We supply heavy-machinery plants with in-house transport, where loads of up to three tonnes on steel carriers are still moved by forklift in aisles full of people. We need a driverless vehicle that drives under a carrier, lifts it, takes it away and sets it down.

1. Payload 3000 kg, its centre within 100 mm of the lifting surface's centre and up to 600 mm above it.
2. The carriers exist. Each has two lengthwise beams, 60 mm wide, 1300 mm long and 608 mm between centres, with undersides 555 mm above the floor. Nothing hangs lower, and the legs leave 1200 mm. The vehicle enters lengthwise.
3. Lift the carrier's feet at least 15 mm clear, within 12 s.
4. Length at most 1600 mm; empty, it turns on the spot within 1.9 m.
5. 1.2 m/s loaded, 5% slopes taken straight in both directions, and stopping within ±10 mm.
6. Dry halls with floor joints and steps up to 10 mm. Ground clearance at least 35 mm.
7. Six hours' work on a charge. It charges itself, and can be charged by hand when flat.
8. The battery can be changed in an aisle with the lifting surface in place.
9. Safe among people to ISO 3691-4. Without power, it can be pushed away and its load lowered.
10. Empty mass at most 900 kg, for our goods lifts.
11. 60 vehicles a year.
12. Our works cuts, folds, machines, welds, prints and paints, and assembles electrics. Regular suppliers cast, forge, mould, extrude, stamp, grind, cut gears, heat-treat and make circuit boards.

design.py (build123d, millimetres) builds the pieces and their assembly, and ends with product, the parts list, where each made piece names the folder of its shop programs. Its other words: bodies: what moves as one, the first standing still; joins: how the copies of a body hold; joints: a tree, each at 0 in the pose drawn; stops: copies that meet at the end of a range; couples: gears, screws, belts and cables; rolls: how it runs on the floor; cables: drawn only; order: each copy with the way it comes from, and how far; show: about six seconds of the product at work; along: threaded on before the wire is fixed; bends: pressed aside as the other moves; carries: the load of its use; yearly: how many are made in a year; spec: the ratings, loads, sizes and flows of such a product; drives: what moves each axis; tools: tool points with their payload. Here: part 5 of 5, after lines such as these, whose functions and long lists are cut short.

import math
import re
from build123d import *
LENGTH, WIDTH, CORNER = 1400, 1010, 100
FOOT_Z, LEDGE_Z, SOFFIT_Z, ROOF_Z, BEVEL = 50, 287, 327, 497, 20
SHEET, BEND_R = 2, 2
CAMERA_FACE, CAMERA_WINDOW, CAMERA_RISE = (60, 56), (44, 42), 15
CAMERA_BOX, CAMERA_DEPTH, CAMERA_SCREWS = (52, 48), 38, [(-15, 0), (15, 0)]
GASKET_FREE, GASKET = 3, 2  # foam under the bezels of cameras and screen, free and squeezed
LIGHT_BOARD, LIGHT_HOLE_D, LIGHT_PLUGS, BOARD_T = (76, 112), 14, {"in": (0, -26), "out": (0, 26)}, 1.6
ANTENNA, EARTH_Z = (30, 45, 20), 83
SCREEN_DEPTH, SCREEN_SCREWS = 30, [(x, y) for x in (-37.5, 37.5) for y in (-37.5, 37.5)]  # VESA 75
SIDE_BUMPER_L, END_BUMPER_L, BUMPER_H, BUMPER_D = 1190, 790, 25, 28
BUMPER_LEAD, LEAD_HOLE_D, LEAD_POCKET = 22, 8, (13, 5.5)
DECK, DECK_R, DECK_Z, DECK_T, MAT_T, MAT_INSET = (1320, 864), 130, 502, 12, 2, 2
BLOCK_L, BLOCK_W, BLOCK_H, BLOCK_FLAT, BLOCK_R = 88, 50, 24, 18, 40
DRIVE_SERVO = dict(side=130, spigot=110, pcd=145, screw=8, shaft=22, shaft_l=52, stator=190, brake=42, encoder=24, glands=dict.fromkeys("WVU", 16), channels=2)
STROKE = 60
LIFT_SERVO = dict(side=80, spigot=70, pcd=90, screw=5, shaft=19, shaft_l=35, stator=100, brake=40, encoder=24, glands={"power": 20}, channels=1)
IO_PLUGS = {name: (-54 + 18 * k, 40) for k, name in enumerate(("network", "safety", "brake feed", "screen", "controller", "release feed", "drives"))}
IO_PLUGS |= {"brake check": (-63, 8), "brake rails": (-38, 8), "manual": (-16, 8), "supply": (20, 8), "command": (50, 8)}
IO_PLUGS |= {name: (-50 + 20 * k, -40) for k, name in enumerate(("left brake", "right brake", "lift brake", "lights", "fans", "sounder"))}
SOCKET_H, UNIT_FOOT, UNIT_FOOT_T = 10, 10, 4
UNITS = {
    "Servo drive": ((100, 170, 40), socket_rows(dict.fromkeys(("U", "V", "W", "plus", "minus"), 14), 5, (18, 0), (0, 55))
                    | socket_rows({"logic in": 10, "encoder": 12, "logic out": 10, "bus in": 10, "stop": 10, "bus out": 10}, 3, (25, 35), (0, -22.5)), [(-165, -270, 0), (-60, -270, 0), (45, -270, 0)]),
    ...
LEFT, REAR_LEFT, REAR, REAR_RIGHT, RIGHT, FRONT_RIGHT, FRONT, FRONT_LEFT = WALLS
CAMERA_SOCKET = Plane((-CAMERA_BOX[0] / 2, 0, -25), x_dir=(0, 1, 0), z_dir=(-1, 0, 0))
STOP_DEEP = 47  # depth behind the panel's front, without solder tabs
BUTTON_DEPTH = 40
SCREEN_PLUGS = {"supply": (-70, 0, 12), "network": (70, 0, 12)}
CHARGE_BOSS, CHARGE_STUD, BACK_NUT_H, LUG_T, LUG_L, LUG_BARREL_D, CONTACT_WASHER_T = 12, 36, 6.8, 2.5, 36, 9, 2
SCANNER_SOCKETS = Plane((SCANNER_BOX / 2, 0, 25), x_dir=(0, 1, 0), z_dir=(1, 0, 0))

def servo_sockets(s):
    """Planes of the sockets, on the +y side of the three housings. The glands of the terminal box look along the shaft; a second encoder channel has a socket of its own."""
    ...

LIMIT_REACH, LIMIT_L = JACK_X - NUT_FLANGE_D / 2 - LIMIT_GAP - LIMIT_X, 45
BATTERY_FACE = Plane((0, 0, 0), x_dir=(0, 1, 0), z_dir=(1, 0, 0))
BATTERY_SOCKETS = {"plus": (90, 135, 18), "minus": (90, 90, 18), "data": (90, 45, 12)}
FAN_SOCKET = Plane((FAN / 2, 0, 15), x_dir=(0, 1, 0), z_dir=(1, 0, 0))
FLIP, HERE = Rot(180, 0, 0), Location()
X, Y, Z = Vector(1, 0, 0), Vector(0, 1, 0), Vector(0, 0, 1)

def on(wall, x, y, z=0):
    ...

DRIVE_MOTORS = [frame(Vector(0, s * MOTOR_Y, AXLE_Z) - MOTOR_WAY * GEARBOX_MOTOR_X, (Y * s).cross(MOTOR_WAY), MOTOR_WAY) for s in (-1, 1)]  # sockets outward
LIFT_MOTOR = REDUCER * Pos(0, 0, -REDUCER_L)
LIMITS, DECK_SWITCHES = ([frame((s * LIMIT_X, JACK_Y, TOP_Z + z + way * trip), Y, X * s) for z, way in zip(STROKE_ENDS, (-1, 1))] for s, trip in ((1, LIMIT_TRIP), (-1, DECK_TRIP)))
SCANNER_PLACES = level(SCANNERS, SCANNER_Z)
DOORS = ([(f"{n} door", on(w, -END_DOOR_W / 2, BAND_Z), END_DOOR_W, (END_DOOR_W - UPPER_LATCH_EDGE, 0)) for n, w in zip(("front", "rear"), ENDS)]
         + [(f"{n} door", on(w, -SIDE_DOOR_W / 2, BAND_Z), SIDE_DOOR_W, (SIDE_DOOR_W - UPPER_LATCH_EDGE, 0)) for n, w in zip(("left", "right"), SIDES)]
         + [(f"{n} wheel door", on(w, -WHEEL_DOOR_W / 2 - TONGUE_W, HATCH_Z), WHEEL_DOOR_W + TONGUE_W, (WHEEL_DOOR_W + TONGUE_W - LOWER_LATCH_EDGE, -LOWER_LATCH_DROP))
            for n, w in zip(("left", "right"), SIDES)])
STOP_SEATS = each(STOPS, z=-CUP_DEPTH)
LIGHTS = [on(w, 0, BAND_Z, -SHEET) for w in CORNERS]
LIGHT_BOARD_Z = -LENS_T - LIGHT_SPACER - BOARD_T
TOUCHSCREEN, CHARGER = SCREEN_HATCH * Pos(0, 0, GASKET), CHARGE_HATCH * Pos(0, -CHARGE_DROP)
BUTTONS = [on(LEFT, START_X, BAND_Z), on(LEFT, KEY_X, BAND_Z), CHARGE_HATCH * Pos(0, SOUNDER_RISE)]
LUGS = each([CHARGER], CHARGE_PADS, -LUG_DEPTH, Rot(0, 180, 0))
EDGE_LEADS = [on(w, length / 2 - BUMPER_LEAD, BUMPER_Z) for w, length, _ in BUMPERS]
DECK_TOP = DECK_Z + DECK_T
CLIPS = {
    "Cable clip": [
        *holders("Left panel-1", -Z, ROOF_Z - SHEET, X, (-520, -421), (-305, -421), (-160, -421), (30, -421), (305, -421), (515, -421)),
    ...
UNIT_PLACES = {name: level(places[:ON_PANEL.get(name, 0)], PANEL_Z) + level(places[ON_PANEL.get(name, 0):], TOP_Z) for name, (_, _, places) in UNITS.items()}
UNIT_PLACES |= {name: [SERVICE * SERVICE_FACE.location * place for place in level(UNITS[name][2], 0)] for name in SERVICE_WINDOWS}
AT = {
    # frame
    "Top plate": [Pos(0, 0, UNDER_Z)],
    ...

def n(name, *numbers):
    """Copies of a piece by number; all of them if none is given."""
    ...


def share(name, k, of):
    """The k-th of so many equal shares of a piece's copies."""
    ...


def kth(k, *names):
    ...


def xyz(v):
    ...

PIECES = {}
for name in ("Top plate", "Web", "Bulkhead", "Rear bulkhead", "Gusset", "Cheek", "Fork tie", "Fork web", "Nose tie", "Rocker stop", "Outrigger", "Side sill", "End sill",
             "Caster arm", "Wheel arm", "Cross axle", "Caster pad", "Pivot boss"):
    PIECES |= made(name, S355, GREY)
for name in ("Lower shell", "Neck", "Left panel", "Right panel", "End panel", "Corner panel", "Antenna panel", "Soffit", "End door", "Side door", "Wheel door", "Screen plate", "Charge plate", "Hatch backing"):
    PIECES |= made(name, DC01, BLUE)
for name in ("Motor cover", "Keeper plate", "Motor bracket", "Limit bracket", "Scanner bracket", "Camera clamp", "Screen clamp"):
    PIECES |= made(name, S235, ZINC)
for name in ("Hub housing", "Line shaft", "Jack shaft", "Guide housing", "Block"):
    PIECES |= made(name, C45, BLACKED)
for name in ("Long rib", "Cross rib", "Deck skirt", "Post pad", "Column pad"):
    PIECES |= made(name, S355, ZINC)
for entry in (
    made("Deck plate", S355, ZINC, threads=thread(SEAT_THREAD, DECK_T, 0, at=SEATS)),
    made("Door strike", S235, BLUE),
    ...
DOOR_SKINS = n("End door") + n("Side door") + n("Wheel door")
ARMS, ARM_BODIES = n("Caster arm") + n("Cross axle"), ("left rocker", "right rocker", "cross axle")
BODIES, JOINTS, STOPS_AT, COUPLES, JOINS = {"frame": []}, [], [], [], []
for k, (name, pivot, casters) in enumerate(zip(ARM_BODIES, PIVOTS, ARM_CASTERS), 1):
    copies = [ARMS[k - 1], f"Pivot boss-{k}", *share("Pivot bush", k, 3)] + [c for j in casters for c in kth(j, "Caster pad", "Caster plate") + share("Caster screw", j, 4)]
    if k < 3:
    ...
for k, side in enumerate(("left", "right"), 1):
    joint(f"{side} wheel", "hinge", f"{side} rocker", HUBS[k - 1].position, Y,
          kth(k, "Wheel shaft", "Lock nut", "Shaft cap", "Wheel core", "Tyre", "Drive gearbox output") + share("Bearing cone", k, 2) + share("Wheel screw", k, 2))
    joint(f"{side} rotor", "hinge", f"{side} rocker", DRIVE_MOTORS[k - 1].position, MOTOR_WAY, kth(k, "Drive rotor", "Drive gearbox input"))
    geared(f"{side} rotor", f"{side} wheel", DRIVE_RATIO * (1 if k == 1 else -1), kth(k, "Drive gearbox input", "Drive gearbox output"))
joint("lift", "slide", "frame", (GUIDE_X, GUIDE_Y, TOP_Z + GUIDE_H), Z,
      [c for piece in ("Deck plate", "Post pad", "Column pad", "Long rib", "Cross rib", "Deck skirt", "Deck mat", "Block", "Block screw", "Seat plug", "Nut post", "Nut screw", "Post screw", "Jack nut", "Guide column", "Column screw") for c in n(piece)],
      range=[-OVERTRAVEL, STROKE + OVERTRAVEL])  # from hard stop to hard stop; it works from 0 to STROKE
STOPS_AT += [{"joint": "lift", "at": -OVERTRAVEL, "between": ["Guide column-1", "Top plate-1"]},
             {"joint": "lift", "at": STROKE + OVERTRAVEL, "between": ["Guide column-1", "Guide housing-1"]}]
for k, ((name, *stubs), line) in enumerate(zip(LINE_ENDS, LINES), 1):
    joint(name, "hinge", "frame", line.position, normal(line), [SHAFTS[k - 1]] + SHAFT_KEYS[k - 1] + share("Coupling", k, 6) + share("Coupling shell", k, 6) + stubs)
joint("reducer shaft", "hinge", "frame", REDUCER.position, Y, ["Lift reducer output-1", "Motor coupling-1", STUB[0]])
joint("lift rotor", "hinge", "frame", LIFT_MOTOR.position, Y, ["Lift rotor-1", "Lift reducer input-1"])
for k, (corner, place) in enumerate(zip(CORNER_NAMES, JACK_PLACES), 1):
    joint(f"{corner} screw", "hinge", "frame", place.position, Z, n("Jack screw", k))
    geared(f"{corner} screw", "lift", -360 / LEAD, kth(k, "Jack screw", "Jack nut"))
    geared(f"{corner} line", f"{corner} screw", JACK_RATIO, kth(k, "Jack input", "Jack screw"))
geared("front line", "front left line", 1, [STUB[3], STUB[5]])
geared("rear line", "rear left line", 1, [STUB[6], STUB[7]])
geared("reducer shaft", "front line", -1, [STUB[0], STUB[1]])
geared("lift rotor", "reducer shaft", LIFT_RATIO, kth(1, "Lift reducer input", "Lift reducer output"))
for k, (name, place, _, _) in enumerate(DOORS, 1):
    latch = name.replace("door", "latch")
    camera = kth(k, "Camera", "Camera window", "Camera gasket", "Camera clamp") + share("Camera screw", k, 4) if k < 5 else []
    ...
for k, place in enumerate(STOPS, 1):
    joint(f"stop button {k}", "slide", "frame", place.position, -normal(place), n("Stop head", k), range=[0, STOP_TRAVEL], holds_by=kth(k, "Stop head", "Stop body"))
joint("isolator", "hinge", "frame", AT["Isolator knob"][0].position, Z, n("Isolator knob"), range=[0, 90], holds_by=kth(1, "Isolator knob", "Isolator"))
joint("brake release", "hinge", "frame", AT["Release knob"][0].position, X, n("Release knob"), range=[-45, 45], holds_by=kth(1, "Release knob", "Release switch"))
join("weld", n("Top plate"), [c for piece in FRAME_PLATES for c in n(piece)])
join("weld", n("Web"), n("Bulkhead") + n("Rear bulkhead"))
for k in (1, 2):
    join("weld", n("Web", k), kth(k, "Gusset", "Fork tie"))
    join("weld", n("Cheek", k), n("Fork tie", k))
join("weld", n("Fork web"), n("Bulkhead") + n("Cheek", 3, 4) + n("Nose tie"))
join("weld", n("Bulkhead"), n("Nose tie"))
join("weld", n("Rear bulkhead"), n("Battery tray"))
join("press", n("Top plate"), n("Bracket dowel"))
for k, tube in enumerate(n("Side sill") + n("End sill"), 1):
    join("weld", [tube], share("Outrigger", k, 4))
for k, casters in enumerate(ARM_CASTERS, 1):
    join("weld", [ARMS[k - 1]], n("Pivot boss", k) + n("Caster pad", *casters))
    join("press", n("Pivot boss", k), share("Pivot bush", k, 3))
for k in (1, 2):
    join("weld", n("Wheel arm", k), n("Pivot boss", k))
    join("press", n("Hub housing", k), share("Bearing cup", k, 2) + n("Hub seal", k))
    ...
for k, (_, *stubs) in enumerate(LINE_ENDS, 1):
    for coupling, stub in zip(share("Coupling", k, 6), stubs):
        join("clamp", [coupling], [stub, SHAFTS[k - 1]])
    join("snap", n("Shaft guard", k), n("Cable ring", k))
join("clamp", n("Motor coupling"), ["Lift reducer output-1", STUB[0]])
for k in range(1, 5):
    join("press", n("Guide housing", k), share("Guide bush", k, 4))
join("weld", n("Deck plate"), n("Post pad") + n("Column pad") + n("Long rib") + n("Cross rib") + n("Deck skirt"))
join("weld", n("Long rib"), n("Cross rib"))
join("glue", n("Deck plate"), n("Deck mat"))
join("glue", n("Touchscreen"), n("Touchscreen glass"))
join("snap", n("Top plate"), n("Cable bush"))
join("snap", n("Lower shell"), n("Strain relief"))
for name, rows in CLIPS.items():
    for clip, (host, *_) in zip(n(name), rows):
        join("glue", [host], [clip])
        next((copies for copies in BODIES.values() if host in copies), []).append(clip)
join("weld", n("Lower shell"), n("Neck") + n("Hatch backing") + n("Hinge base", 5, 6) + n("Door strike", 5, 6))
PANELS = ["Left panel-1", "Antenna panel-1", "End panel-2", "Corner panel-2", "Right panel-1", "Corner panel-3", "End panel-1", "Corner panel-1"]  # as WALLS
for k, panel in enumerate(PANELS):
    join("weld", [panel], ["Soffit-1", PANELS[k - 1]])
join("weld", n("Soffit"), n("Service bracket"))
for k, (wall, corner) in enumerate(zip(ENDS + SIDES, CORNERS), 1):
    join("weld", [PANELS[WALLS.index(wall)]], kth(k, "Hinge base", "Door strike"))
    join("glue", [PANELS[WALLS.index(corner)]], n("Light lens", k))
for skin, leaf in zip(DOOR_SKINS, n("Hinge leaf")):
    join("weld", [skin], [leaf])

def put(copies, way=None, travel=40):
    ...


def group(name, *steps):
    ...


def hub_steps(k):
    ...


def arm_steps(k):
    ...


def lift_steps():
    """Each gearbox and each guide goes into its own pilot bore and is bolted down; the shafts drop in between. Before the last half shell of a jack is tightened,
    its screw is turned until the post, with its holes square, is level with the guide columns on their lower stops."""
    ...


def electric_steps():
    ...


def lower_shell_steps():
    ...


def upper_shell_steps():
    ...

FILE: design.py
def clip_steps(*hosts):
    """Those of frame and lower shell are stuck in on the bench, those of the upper shell through its open roof."""
    steps = []
    for name, rows in CLIPS.items():
        for clip, (host, (x, y, z), facing, _) in zip(n(name), rows):
            inward = [xyz(Vector(-x, -y).normalized() * 180)] * (z > SOFFIT_Z and (abs(x) > 570 or abs(y) > 375))
            over_tray = host == "Top plate-1" and x > 0 and facing == -Z
            if host in hosts:
                steps.append({"put": [clip], "path": [xyz(facing * 20), *inward, [350, 0, 0] if over_tray else [0, 0, 300 if z > SOFFIT_Z or facing == Z else -300]]})
    return steps


ORDER = [put(n("Top plate"))] + [put(n(piece), -Z) for piece in ("Web", "Rocker stop", "Bulkhead", "Rear bulkhead")] + [{"put": n("Battery tray"), "path": [[-310, 0, 0], [0, 0, -250]]}]
ORDER += [put(n(piece), -Z) for piece in ("Gusset", "Cheek", "Fork tie", "Fork web", "Nose tie", "Outrigger", "Side sill", "End sill", "Bond screw")]
ORDER += [put(n("Axle spring") + n("Rocker buffer"), -Z, 20), put(n("Cable bush"), Z, 20), put(n("Earthing strap"), -X), put(n("Strap screw"), -X)] + clip_steps("Top plate-1")
for k, place in enumerate(SCANNER_PLACES, 1):
    inward = place.y_axis.direction
    ORDER += [group(f"scanner {k}", put(kth(k, "Scanner", "Scanner head")), put(n("Scanner bracket", k), inward, 20), put(share("Scanner screw", k, 2), inward, 15)), put(f"@scanner {k}", -Z, 60)]
ORDER += [put(n("Scanner bracket screw"), -Z, 20)] + hub_steps(1) + hub_steps(2) + arm_steps(1) + arm_steps(2) + arm_steps(3)
ORDER += [put(n("Motor cover"), -Z), put(n("Floor screw"), -Z, 20)]
ORDER += lift_steps() + electric_steps() + lower_shell_steps() + upper_shell_steps() + clip_steps("Soffit-1", *PANELS, *DOOR_SKINS)
ORDER += [group("deck", put(n("Deck plate")), put(n("Post pad") + n("Column pad"), -Z), put(n("Cross rib"), -Z), put(n("Long rib"), -Z), put(n("Deck skirt", 1), -Z, 80), put(n("Deck skirt", 2), -Z, 80), put(n("Deck mat"), Z, 10),
                put(n("Block") + n("Seat plug"), Z, 20), put(n("Block screw"), -Z, 30)),
          put("@deck", Z, 100), put(n("Post screw"), Z), put(n("Column screw"), Z)]

# ---- cables, each end a list of (body, point) from its socket outward
def end(place, x=0, y=0, z=0, reach=0, body="frame"):
    return [(body, (place * Pos(x, y, z + run)).position) for run in ((0, reach) if reach else (0,))]


def plug(name, socket, k=1):
    (_, _, height), plugs, _ = UNITS[name]
    return end(UNIT_PLACES[name][k - 1], *plugs[socket][:2], height + SOCKET_H)


def io(socket, aside=0):
    x, y = IO_PLUGS[socket]
    return end(AT["IO board"][0], x + aside, y, BOARD_T)


def battery(socket):
    return end(AT["Battery"][0] * BATTERY_FACE.location, *BATTERY_SOCKETS[socket][:2], SOCKET_H)


def lug(k):
    return end(LUGS[k - 1], 0, LUG_L, LUG_BARREL_D / 2)


def motor(k, socket, reach=0):
    place, servo, body = (LIFT_MOTOR, LIFT_SERVO, "frame") if k == 3 else (DRIVE_MOTORS[k - 1], DRIVE_SERVO, ARM_BODIES[k - 1])
    return end(place * servo_sockets(servo)[socket].location, z=SOCKET_H, reach=reach, body=body)


def behind(place, depth, x=0, y=0, reach=0):
    return end(place * Pos(x, y, -depth) * FLIP, reach=reach)

def camera(k):
    """Along the back of the door, then in a loop beside the hinge."""
    name, place, width, _ = DOORS[k - 1]
    depth = CAMERA_SOCKET.origin.Z + GASKET
    way = [(name, (width - CAMERA_BOX[0]) / 2 + 10, CAMERA_RISE, depth), (name, 110, CAMERA_RISE, depth), (name, 60, 48, depth), (name, 8, 48, depth),
           ("frame", 8, -60, depth - 5), ("frame", 70, -60, depth - 20)]
    return [(body, (place * Pos(x, y, z)).position) for body, x, y, z in way]


def light(k, socket):
    return behind(LIGHTS[k - 1], -LIGHT_BOARD_Z, *LIGHT_PLUGS[socket], reach=30)


def scanner(k, side):
    return end(SCANNER_PLACES[k - 1] * SCANNER_SOCKETS.location, 12 * side, 0, SOCKET_H, 30)


def stop(k):
    return behind(STOP_SEATS[k - 1], STOP_DEEP)


def edge(k):
    return behind(EDGE_LEADS[k - 1], -LEAD_POCKET[1], reach=28)


def screen(socket):
    return behind(TOUCHSCREEN, SCREEN_DEPTH + SOCKET_H, *SCREEN_PLUGS[socket][:2])


def fan(k):
    return end(AT["Fan"][k - 1] * FAN_SOCKET.location, z=SOCKET_H)


def sensor(place):
    return behind(place, LIMIT_L - LIMIT_REACH)


def earth_lug():
    """Lies flat on the wall under the earth screw, and points up."""
    return end(on(REAR_LEFT, 0, EARTH_Z, -SHEET - 4) * Rot(-90, 0, 0), z=6.5)


def lead(d, colour, start, finish, route):
    """Runs from corner to corner: "z380 x-200y40 y" goes to those coordinates, a bare letter to that of the far end. Bends have 3.5 diameters' radius.
    Corners before a "~" swing with the rocker; the level run from the last of them to the frame flexes."""
    corners, goal = list(start), finish[-1][1]
    riding, _, fixed = route.rpartition("~")
    for body, move in [(start[-1][0], m) for m in riding.split()] + [("frame", m) for m in fixed.split()]:
        to = {axis: float(value or getattr(goal, axis.upper())) for axis, value in re.findall(r"([xyz])(-?\d*)", move)}
        corners.append((body, Vector(*[to.get(axis, was) for axis, was in zip("xyz", corners[-1][1])])))
    corners += finish[::-1]
    ways = [(b - a).normalized() for (_, a), (_, b) in zip(corners, corners[1:])]
    through, radius = [(*corners[0], ways[0])], 3.5 * d
    for (body, corner), before, after in zip(corners[1:], ways, ways[1:]):
        half = math.radians(before.get_angle(after)) / 2
        if half > 0.01:
            run, inward = radius * math.tan(half), (after - before).normalized()
            middle = [(body, corner + inward * (radius / math.cos(half) - radius), (before + after).normalized())] * (half > 0.5)
            through += [(body, corner - before * run, before)] * ((corner - before * run - through[-1][1]).length > 0.5) + middle + [(body, corner + after * run, after)]
    through.append((*corners[-1], ways[-1]))
    if start[0][0] != start[-1][0]:  # the loop at a door hangs free
        first = [p[0] for p in through].index("frame")
        del through[first - 2:first + 2]
    return {"d": d, "finish": f"{colour} rubber", "through": [[body, xyz(point), xyz(way)] for body, point, way in through]}


NAV, SAFETY, SWITCH, DRIVE, BUS = "Navigation controller", "Safety controller", "Network switch", "Servo drive", "Bus block"
# Rails. 48 V: battery, 100 Ah, 200 A peak -> 150 A fuse -> isolator -> contactors 1 and 2 in series -> bus block -> three drives (2 x 70 A, or 20 A while lifting).
#   The wheels' peak of 145 A a motor flows only in a turn on the spot, where the bus gives a fraction of it. Above 58 V the chopper on the bus block burns what braking and lowering return.
#   Charging: contact plate, 60 A -> contactor 3, which the navigation controller closes once docked -> 80 A fuse. Hand charger: socket, 30 A -> 40 A fuse.
#   24 V: isolator -> 15 A fuse -> power relay -> converter, 14 A -> IO board, 7 A in fused branches; one keeps the drives' logic and encoders alive through a stop.
#   5 V: the navigation controller's USB ports, 2 A.
# On and off: with the key on, the start button pulls in the power relay, which then holds itself. Key off stops the drives at once and tells the navigation controller to shut down;
#   the relay drops 60 s later, or at that controller's call when the battery is low. Nothing then draws current. The isolator is for service only.
# Motors: drives 1, 2 and 3 feed the left, right and lift motor and read their encoders; CAN runs from the navigation controller through all three.
#   Drive 3 stops and reports an overload when its current shows 36 kN, so that even two jacks alone stay within their 20 kN.
#   It reaches its motor through the lift relay. Dead, that relay lays the motor's phases on three resistors, on which the rated load sinks at 2.5 mm/s at most.
# Corner lights, both fans and the sounder: one MOSFET output of the IO board each, commanded by the navigation controller.
# Inputs of the safety controller: four stop buttons, four safety edges, both scanners (which it supplies), start button, key switch, the second channel of each
#   wheel encoder, both limit switches, both deck switches, the tilt sensor, the mirror contacts of contactors and lift relay, the four brake rails, the release switch,
#   and the navigation controller's requests over Ethernet.
#   It picks the scanners' fields by speed, direction and the deck switches: the empty robot's only while "down" is made, else the loaded one's; with neither made it allows no travel.
#   Only under 0.1 m/s does it grant the narrow fields for a carrier's legs or the dock: a safety edge then trips in 5 and the robot stands 10 later (50 ms, 1 m/s2), of the 23 that the edge gives.
#   From the two wheel speeds it holds curves to 0.3 m/s2, and loaded reversing to 0.3 m/s; the drives give more than their rated torque only while the wheels turn opposite ways.
#   The tilt sensor reads lean and acceleration together, and stops travel and lift at 2.5 degrees sideways or 8 lengthwise: in too tight a curve, or under a load too far off centre.
#   A scanner stop ramps the drives down at 1 m/s2, then takes their torque off and closes the brakes. Buttons and edges also drop contactors 1 and 2 after the ramp.
#   It frees the lift only at standstill with the carrier's field clear, since the deck comes down to 5 above the roof.
# Brakes: its relay contacts switch both poles of the wheels' (2 x 0.8 A) and, apart, both of the lift's (0.5 A), which is dead while the robot travels.
#   No single short can feed a coil, and a rail that reads wrong bars the next start.
#   The release switch feeds either past all controllers, from the 24 V rail or its own inlet: to push the robot away, or, for as long as it is held, to let the deck sink.
#   That way runs through a mirror contact of the lift relay, so the brake opens only with the resistors on the motor.
# Four cameras (USB) and the battery's CAN: inputs of the navigation controller.
# Ethernet: navigation controller, safety controller, touchscreen and both scanners meet in the switch, which has the antenna.
# Leads that run side by side are tied into looms every 100. They cross the lift's shafts only in the rings and saddles on the guards, and stay 12 under the deck's ribs at its lower stop.
CABLES = [
    # 48 V rail, 25 mm2
    lead(10, "red", battery("plus"), plug("Main fuse", "in"), "x640 y160 x560 z370 x275 y85 x y"),
    lead(10, "red", plug("Main fuse", "out"), plug("Isolator", "in"), "z395 xy"),
    lead(10, "red", plug("Isolator", "out"), plug("Contactor", "in", 1), "z380 y45 z305 x z405 y"),
    lead(10, "red", plug("Contactor", "out", 1), plug("Contactor", "in", 2), "z405 xy"),
    lead(10, "red", plug("Contactor", "out", 2), plug(BUS, "plus"), "z405 xy"),
    lead(10, "black", battery("minus"), plug(BUS, "minus"), "x640 y160 x535 z255 y-265 z375 y x"),
    # chopper, wheel drives and wheel motors: single flexible cores of 16 mm2, on studs
    lead(8, "red", plug(BUS, "chopper plus"), plug("Brake chopper", "plus"), "z390 y-170 x325 y x"),
    lead(8, "black", plug(BUS, "chopper minus"), plug("Brake chopper", "minus"), "z370 y-55 x285 y-115 x360 y-40 x y"),
    lead(8, "red", plug(BUS, "drive 1 plus"), plug(DRIVE, "plus", 1), "z380 xy"),
    lead(8, "black", plug(BUS, "drive 1 minus"), plug(DRIVE, "minus", 1), "z380 xy"),
    lead(8, "red", plug(BUS, "drive 2 plus"), plug(DRIVE, "plus", 2), "z380 xy"),
    lead(8, "black", plug(BUS, "drive 2 minus"), plug(DRIVE, "minus", 2), "z380 xy"),
    lead(8, "orange", motor(1, "U", 92), plug(DRIVE, "U", 1), "x-125z235 ~ y100z245 z405 x-134y-20 x-201y-100 y"),
    lead(8, "orange", motor(1, "V", 104), plug(DRIVE, "V", 1), "x-115z235 ~ y100z245 z405 x-124y-25 x-183y-105 y"),
    lead(8, "orange", motor(1, "W", 116), plug(DRIVE, "W", 1), "x-105z235 ~ y100z245 z405 x-114y-30 x-165y-110 y"),
    lead(8, "orange", motor(2, "U", 55), plug(DRIVE, "U", 2), "x-100z220 ~ x150y138z225 z405 y-40 x y"),
    lead(8, "orange", motor(2, "V", 45), plug(DRIVE, "V", 2), "x-105z230 ~ x160y149z235 z405 y-50 x y"),
    lead(8, "orange", motor(2, "W", 35), plug(DRIVE, "W", 2), "x-110z240 ~ x170y160z245 z405 y-60 x y"),
    # lift drive and motor, 4 mm2
    lead(5, "red", plug(BUS, "drive 3 plus"), plug(DRIVE, "plus", 3), "z395 y-175 x y"),
    lead(5, "black", plug(BUS, "drive 3 minus"), plug(DRIVE, "minus", 3), "z370 y-175 x y"),
    lead(12, "orange", motor(3, "power"), plug("Lift relay", "motor"), "y x"),
    lead(5, "orange", plug("Lift relay", "U"), plug(DRIVE, "U", 3), "z370 y-30 x185 z410 y x"),
    lead(5, "orange", plug("Lift relay", "V"), plug(DRIVE, "V", 3), "z365 x180 z405 y x"),
    lead(5, "orange", plug("Lift relay", "W"), plug(DRIVE, "W", 3), "z380 y-40 z343 y z395 x"),
    # encoders and brakes
    lead(6, "green", motor(1, "encoder", 50), plug(DRIVE, "encoder", 1), "x-160 z260 y170 z405 y-10 x-210 y x"),
    lead(6, "green", motor(2, "encoder", 58), plug(DRIVE, "encoder", 2), "x-128 z370 x-190 y-190 z325 x-105 z390 y x"),
    lead(6, "green", motor(3, "encoder"), plug(DRIVE, "encoder", 3), "z390 x-60 z300 y45 z365 x-155 y z410 x"),
    lead(5, "black", motor(1, "brake", 40), io("left brake"), "x-150 z260 y165 z325 y40 x-200 z370 y x"),
    lead(5, "black", motor(2, "brake", 40), io("right brake"), "x-140 z315 x-270 y125 z395 x z355 y"),
    lead(5, "black", motor(3, "brake"), io("lift brake"), "z395 x-70 z300 y180 x-205 z365 x-365 y-35 x y"),
    # charging: 16 mm2 from the contacts, 6 mm2 from the socket
    lead(8, "red", lug(2), plug("Contactor", "in", 3), "z250 x555 y150 z390 x y"),
    lead(8, "red", plug("Contactor", "out", 3), plug("Main fuse", "charge"), "z390 y160 x y"),
    lead(8, "black", lug(1), plug(BUS, "charge"), "z235 x605 y135 x520 x480z245 x181 z305 y60 z390 x-50 z310 x z370 y"),
    lead(6, "red", plug("Charge socket", "plus"), plug("Main fuse", "socket"), "x565 z335 x500 z380 y160 x y"),
    lead(6, "black", plug("Charge socket", "minus"), plug(BUS, "socket"), "x410 y-110 x345 y-180 x270 z305 x z360 y"),
    lead(4, "grey", plug(NAV, "charge"), plug("Contactor", "coil and mirror", 3), "z380 y165 x-60 z350 y z395 x"),
    # on and off
    lead(5, "red", plug("Isolator", "converter"), plug("Converter fuse", "in"), "z365 xy"),
    lead(5, "red", plug("Converter fuse", "out"), plug("Power relay", "in"), "z380 x-20 y x"),
    lead(5, "red", plug("Power relay", "out"), plug("Converter", "plus"), "z370 x-70 y10 x-120 y-225 x y"),
    lead(5, "black", plug(BUS, "converter"), plug("Converter", "minus"), "z360 y-220 z400 x y"),
    lead(4, "black", plug(BUS, "relay"), plug("Power relay", "minus"), "z365 y x"),
    lead(4, "grey", behind(BUTTONS[0], BUTTON_DEPTH, 5), plug("Power relay", "start"), "y-240 x-485 y120 x-215 y x"),
    lead(4, "grey", behind(BUTTONS[1], BUTTON_DEPTH, 5), plug("Power relay", "key"), "y-445 x-390 y-225 z370 x-355 y-115 x-195 y x"),
    lead(4, "grey", plug(NAV, "shutdown"), plug("Power relay", "shutdown"), "z375 y165 x-145 y x"),
    # 24 V rail
    lead(8, "blue", plug("Converter", "out"), io("supply"), "z380 x-155 y-160 x y"),
    lead(5, "blue", io("controller"), plug(NAV, "supply"), "z375 xy"),
    lead(5, "blue", io("safety"), plug(SAFETY, "supply"), "z385 xy"),
    lead(5, "blue", io("network"), plug(SWITCH, "supply"), "z365 x-580 y x"),
    lead(5, "blue", io("drives"), plug(DRIVE, "logic in", 1), "z395 y-160 x y"),
    lead(5, "blue", plug(DRIVE, "logic out", 1), plug(DRIVE, "logic in", 2), "z370 xy"),
    lead(5, "blue", plug(DRIVE, "logic out", 2), plug(DRIVE, "logic in", 3), "z370 xy"),
    lead(5, "blue", screen("supply"), io("screen"), "x-615 z263 y105 x-430 y335 z370 x y"),
    lead(4, "blue", light(1, "in"), io("lights"), "z335 y-130 x y-80 z365 y"),
    lead(4, "blue", light(1, "out"), light(2, "in"), "z490 x530 z"),
    lead(4, "blue", light(2, "out"), light(3, "in"), "y-395 z335 y"),
    lead(4, "blue", light(3, "out"), light(4, "in"), "z490 x"),
    lead(4, "blue", fan(1), io("fans", -2.5), "y175 z365 x-360 y x"),
    lead(4, "blue", fan(2), io("fans", 2.5), "x465 z365 y-150 x20 z335 x-195 z380 x-405 z350 x y"),
    lead(4, "blue", behind(BUTTONS[2], BUTTON_DEPTH), io("sounder"), "x625 y50 z263 x165 y120 z380 y-45 x-190 y-145 x z350 y"),
    # safety circuit
    lead(5, "yellow", stop(1), plug(SAFETY, "stop 1"), "y x"),
    lead(5, "yellow", stop(2), plug(SAFETY, "stop 2"), "y-390 z335 y-430 x-450 y z375 x"),
    lead(5, "yellow", stop(3), plug(SAFETY, "stop 3"), "y390 z335 y430 x-612 y-105 x z372 y"),
    lead(5, "yellow", stop(4), plug(SAFETY, "stop 4"), "y320 z320 x-595 y-100 x z378 y"),
    lead(4, "yellow", edge(1), plug(SAFETY, "edge 1"), "x595z90 z280 x-475 y-430 z250 y-330 z370 x y"),
    lead(4, "yellow", edge(2), plug(SAFETY, "edge 2"), "x-595z90 z280 x-460 y430 z250 y345 z301 x-540 x-595y290 y-95 x z391 y"),
    lead(4, "yellow", edge(3), plug(SAFETY, "edge 3"), "y-400z90 z263 x-465 y-345 z375 x y"),
    lead(4, "yellow", edge(4), plug(SAFETY, "edge 4"), "y400z90 z280 x620 y436 x-450 z250 y345 z307 x-540 x-595y290 y-90 x z397 y"),
    lead(5, "yellow", scanner(1, -1), plug(SAFETY, "scanner 1"), "y314 x-640 x-600z263 x-450 z313 x-595 y-135 z385 x y"),
    lead(5, "yellow", scanner(2, -1), plug(SAFETY, "scanner 2"), "y-280 x520 z295 y-400 x-500 y-305 x-540 z375 x y"),
    lead(4, "yellow", behind(BUTTONS[0], BUTTON_DEPTH, -5), plug(SAFETY, "start"), "y x"),
    lead(4, "yellow", behind(BUTTONS[1], BUTTON_DEPTH, -5), plug(SAFETY, "key"), "y-445 z335 x z380 y"),
    lead(4, "yellow", plug(SAFETY, "coil 1"), plug("Contactor", "coil and mirror", 1), "z378 y-135 z345 x-350 z390 x-165 y x"),
    lead(4, "yellow", plug(SAFETY, "coil 2"), plug("Contactor", "coil and mirror", 2), "z378 y-140 z345 x-350 z385 x-165 y x"),
    lead(4, "yellow", plug(SAFETY, "lift relay"), plug("Lift relay", "coil"), "z397 y110 x-265 y75 x z365 y"),
    lead(4, "yellow", plug(SAFETY, "drive 1"), plug(DRIVE, "stop", 1), "z380 x-380 y-200 x-195 y-244 x y"),
    lead(4, "yellow", plug(SAFETY, "drive 2"), plug(DRIVE, "stop", 2), "z375 x-380 y-200 x-195 y-245 x-160 y x"),
    lead(4, "yellow", plug(SAFETY, "drive 3"), plug(DRIVE, "stop", 3), "z370 x-325 y-200 x-195 y-245 x y"),
    lead(5, "yellow", motor(1, "speed", 68), plug(SAFETY, "encoder 1"), "x-140 z260 y160 z325 y110 z391 x y"),
    lead(5, "yellow", motor(2, "speed", 50), plug(SAFETY, "encoder 2"), "x-152 z355 y115 x-270 z391 x y"),
    lead(4, "yellow", sensor(LIMITS[0]), plug(SAFETY, "limit 1"), "x159 z292 y235 x115 z385 y115 x-20 y160 x z350 y-55 z391 y"),
    lead(4, "yellow", sensor(LIMITS[1]), plug(SAFETY, "limit 2"), "x151 z292 y245 x115 z390 y115 x-215 y145 x z355 y-45 z397 y"),
    lead(4, "yellow", sensor(DECK_SWITCHES[0]), plug(SAFETY, "deck down"), "x-169 z292 y150 z385 x-430 y45 x y"),
    lead(4, "yellow", sensor(DECK_SWITCHES[1]), plug(SAFETY, "deck up"), "x-161 z292 y200 z391 x-215 y160 x-550 y-55 x y"),
    lead(5, "yellow", plug("Tilt sensor", "signal"), plug(SAFETY, "tilt"), "z397 y120 x y"),
    lead(5, "green", plug(SAFETY, "network"), plug(SWITCH, "safety"), "z385 y-140 x-600 y x"),
    # brakes: the live feed, the switched rails and the read-back each have a cable of their own
    lead(5, "blue", io("brake feed"), plug(SAFETY, "brake feed"), "z385 xy"),
    lead(6, "yellow", plug(SAFETY, "brake rails"), io("brake rails"), "z378 xy"),
    lead(4, "yellow", io("brake check"), plug(SAFETY, "brake check"), "z378 xy"),
    lead(5, "blue", io("release feed"), plug("Release switch", "feed"), "z385 y-110 x-190 y-45 x180 y125 x415 z345 x570 z y"),
    lead(5, "yellow", plug("Release switch", "brakes"), io("manual"), "x560 y-130 x270 y-80 z305 x-270 y-125 z405 x-360 z360 x y"),
    lead(4, "yellow", plug("Release switch", "safety"), plug(SAFETY, "release"), "x555 y165 x270 z350 y80 x110 z385 x-155 y110 x-350 z350 x z397 y"),
    lead(4, "yellow", plug("Release switch", "interlock"), plug("Lift relay", "mirror"), "x450 y165 x y"),
    # CAN, Ethernet and sensors
    lead(5, "purple", plug(NAV, "bus"), plug(DRIVE, "bus in", 1), "z390 y-160 x y"),
    lead(5, "purple", plug(DRIVE, "bus out", 1), plug(DRIVE, "bus in", 2), "z370 xy"),
    lead(5, "purple", plug(DRIVE, "bus out", 2), plug(DRIVE, "bus in", 3), "z370 xy"),
    lead(5, "purple", battery("data"), plug(NAV, "battery"), "x625 z160 y130 x137 z295 y70 x50 z380 x-25 y160 x y"),
    lead(5, "grey", io("command"), plug(NAV, "command"), "z375 xy"),
    lead(5, "green", plug(NAV, "network"), plug(SWITCH, "controller"), "z380 xy"),
    lead(5, "green", screen("network"), plug(SWITCH, "screen"), "x-640 z215 y112 z263 x-436 y335 z365 x y"),
    lead(5, "green", scanner(1, 1), plug(SWITCH, "scanner 1"), "y321 x-635 x-600z263 x-460 z365 y x"),
    lead(5, "green", scanner(2, 1), plug(SWITCH, "scanner 2"), "y-287 x500 z365 y-155 x20 z325 x-200 z375 x-355 y40 x-460 y x"),
    lead(4, "black", behind(AT["Antenna"][0], 8, reach=60), plug(SWITCH, "antenna"), "z352 y-300 x625y-260 y0 y120 x410 z390 x140 y80 x-245 z360 y125 z400 x y"),
    lead(4, "black", camera(1), plug(NAV, "camera 1"), "y235 x-550 y z375 x"),
    lead(4, "black", camera(2), plug(NAV, "camera 2"), "x610 y55 x410 y115 z395 x-235 z365 x-265 z405 x y"),
    lead(4, "black", camera(3), plug(NAV, "camera 3"), "y-225 z385 y-165 x-455 y x"),
    lead(4, "black", camera(4), plug(NAV, "camera 4"), "x-100 y155 z385 x y"),
    # bond from the shell to the frame
    lead(4, "green", earth_lug(), end(AT["Bond screw"][0], z=6), "z170 x694y-403 y z235 x"),
]

PAYLOAD_KG = 3000
product = {
    "name": "Under-ride lifting AMR, 3000 kg",
    "yearly": 60,
    "pieces": PIECES,
    "bodies": BODIES,
    "joins": JOINS,
    "joints": JOINTS,
    "stops": STOPS_AT,
    "bends": [[spring, "Cross axle-1"] for spring in n("Axle spring")] + [list(pair) for pair in zip(n("Rocker buffer"), n("Caster arm"))],
    "couples": COUPLES,
    # wheel: 9.5 and 19 N m x 30 x 0.9; lift: 2.4 N m x 60 x 0.7 on a lead of 10. The lift's peak puts 85 N m on the motor coupling (160) and the first splitter (135).
    "drives": [{"joint": f"{side} wheel", "by": kth(k, "Drive stator", "Drive rotor"), "rated": 255, "peak": 510, "speed": 550, "brake": True} for k, side in enumerate(("left", "right"), 1)]
    + [{"joint": "lift", "by": kth(1, "Lift stator", "Lift rotor"), "rated": 60000, "peak": 80000, "speed": 7.5, "brake": True}],
    "tools": [{"on": "Deck plate-1", "at": [0, 0, DECK_TOP + MAT_T], "payload_kg": PAYLOAD_KG}],
    "rolls": {"along": [-1, 0, 0], "wheels": [["left wheel", "Tyre-1"], ["right wheel", "Tyre-2"]] + [[name, copies[0]] for name, copies in BODIES.items() if " caster " in name]},
    "carries": [{"on": ["Deck plate-1"], "newtons": round(PAYLOAD_KG * 9.81)}],
    "cables": CABLES,
    "order": ORDER,
    "show": [{"light": True, "seconds": 0.3}, {"move": {"roll": 500}, "seconds": 1.2}, {"move": {"lift": STROKE}, "seconds": 1.5}, {"move": {"roll": 1100}, "seconds": 1.4},
             {"move": {"lift": 0}, "seconds": 1.3}, {"move": {"roll": 0}, "seconds": 1.5}],
    "spec": {"size": [LENGTH + 2 * BUMPER_D, WIDTH + 2 * BUMPER_D, DECK_TOP + BLOCK_H],
             "grams": 750000,
             "ip": 20,  # for dry halls, an estimate
             "volts": 48, "watts": 700, "run_hours": 6},
}
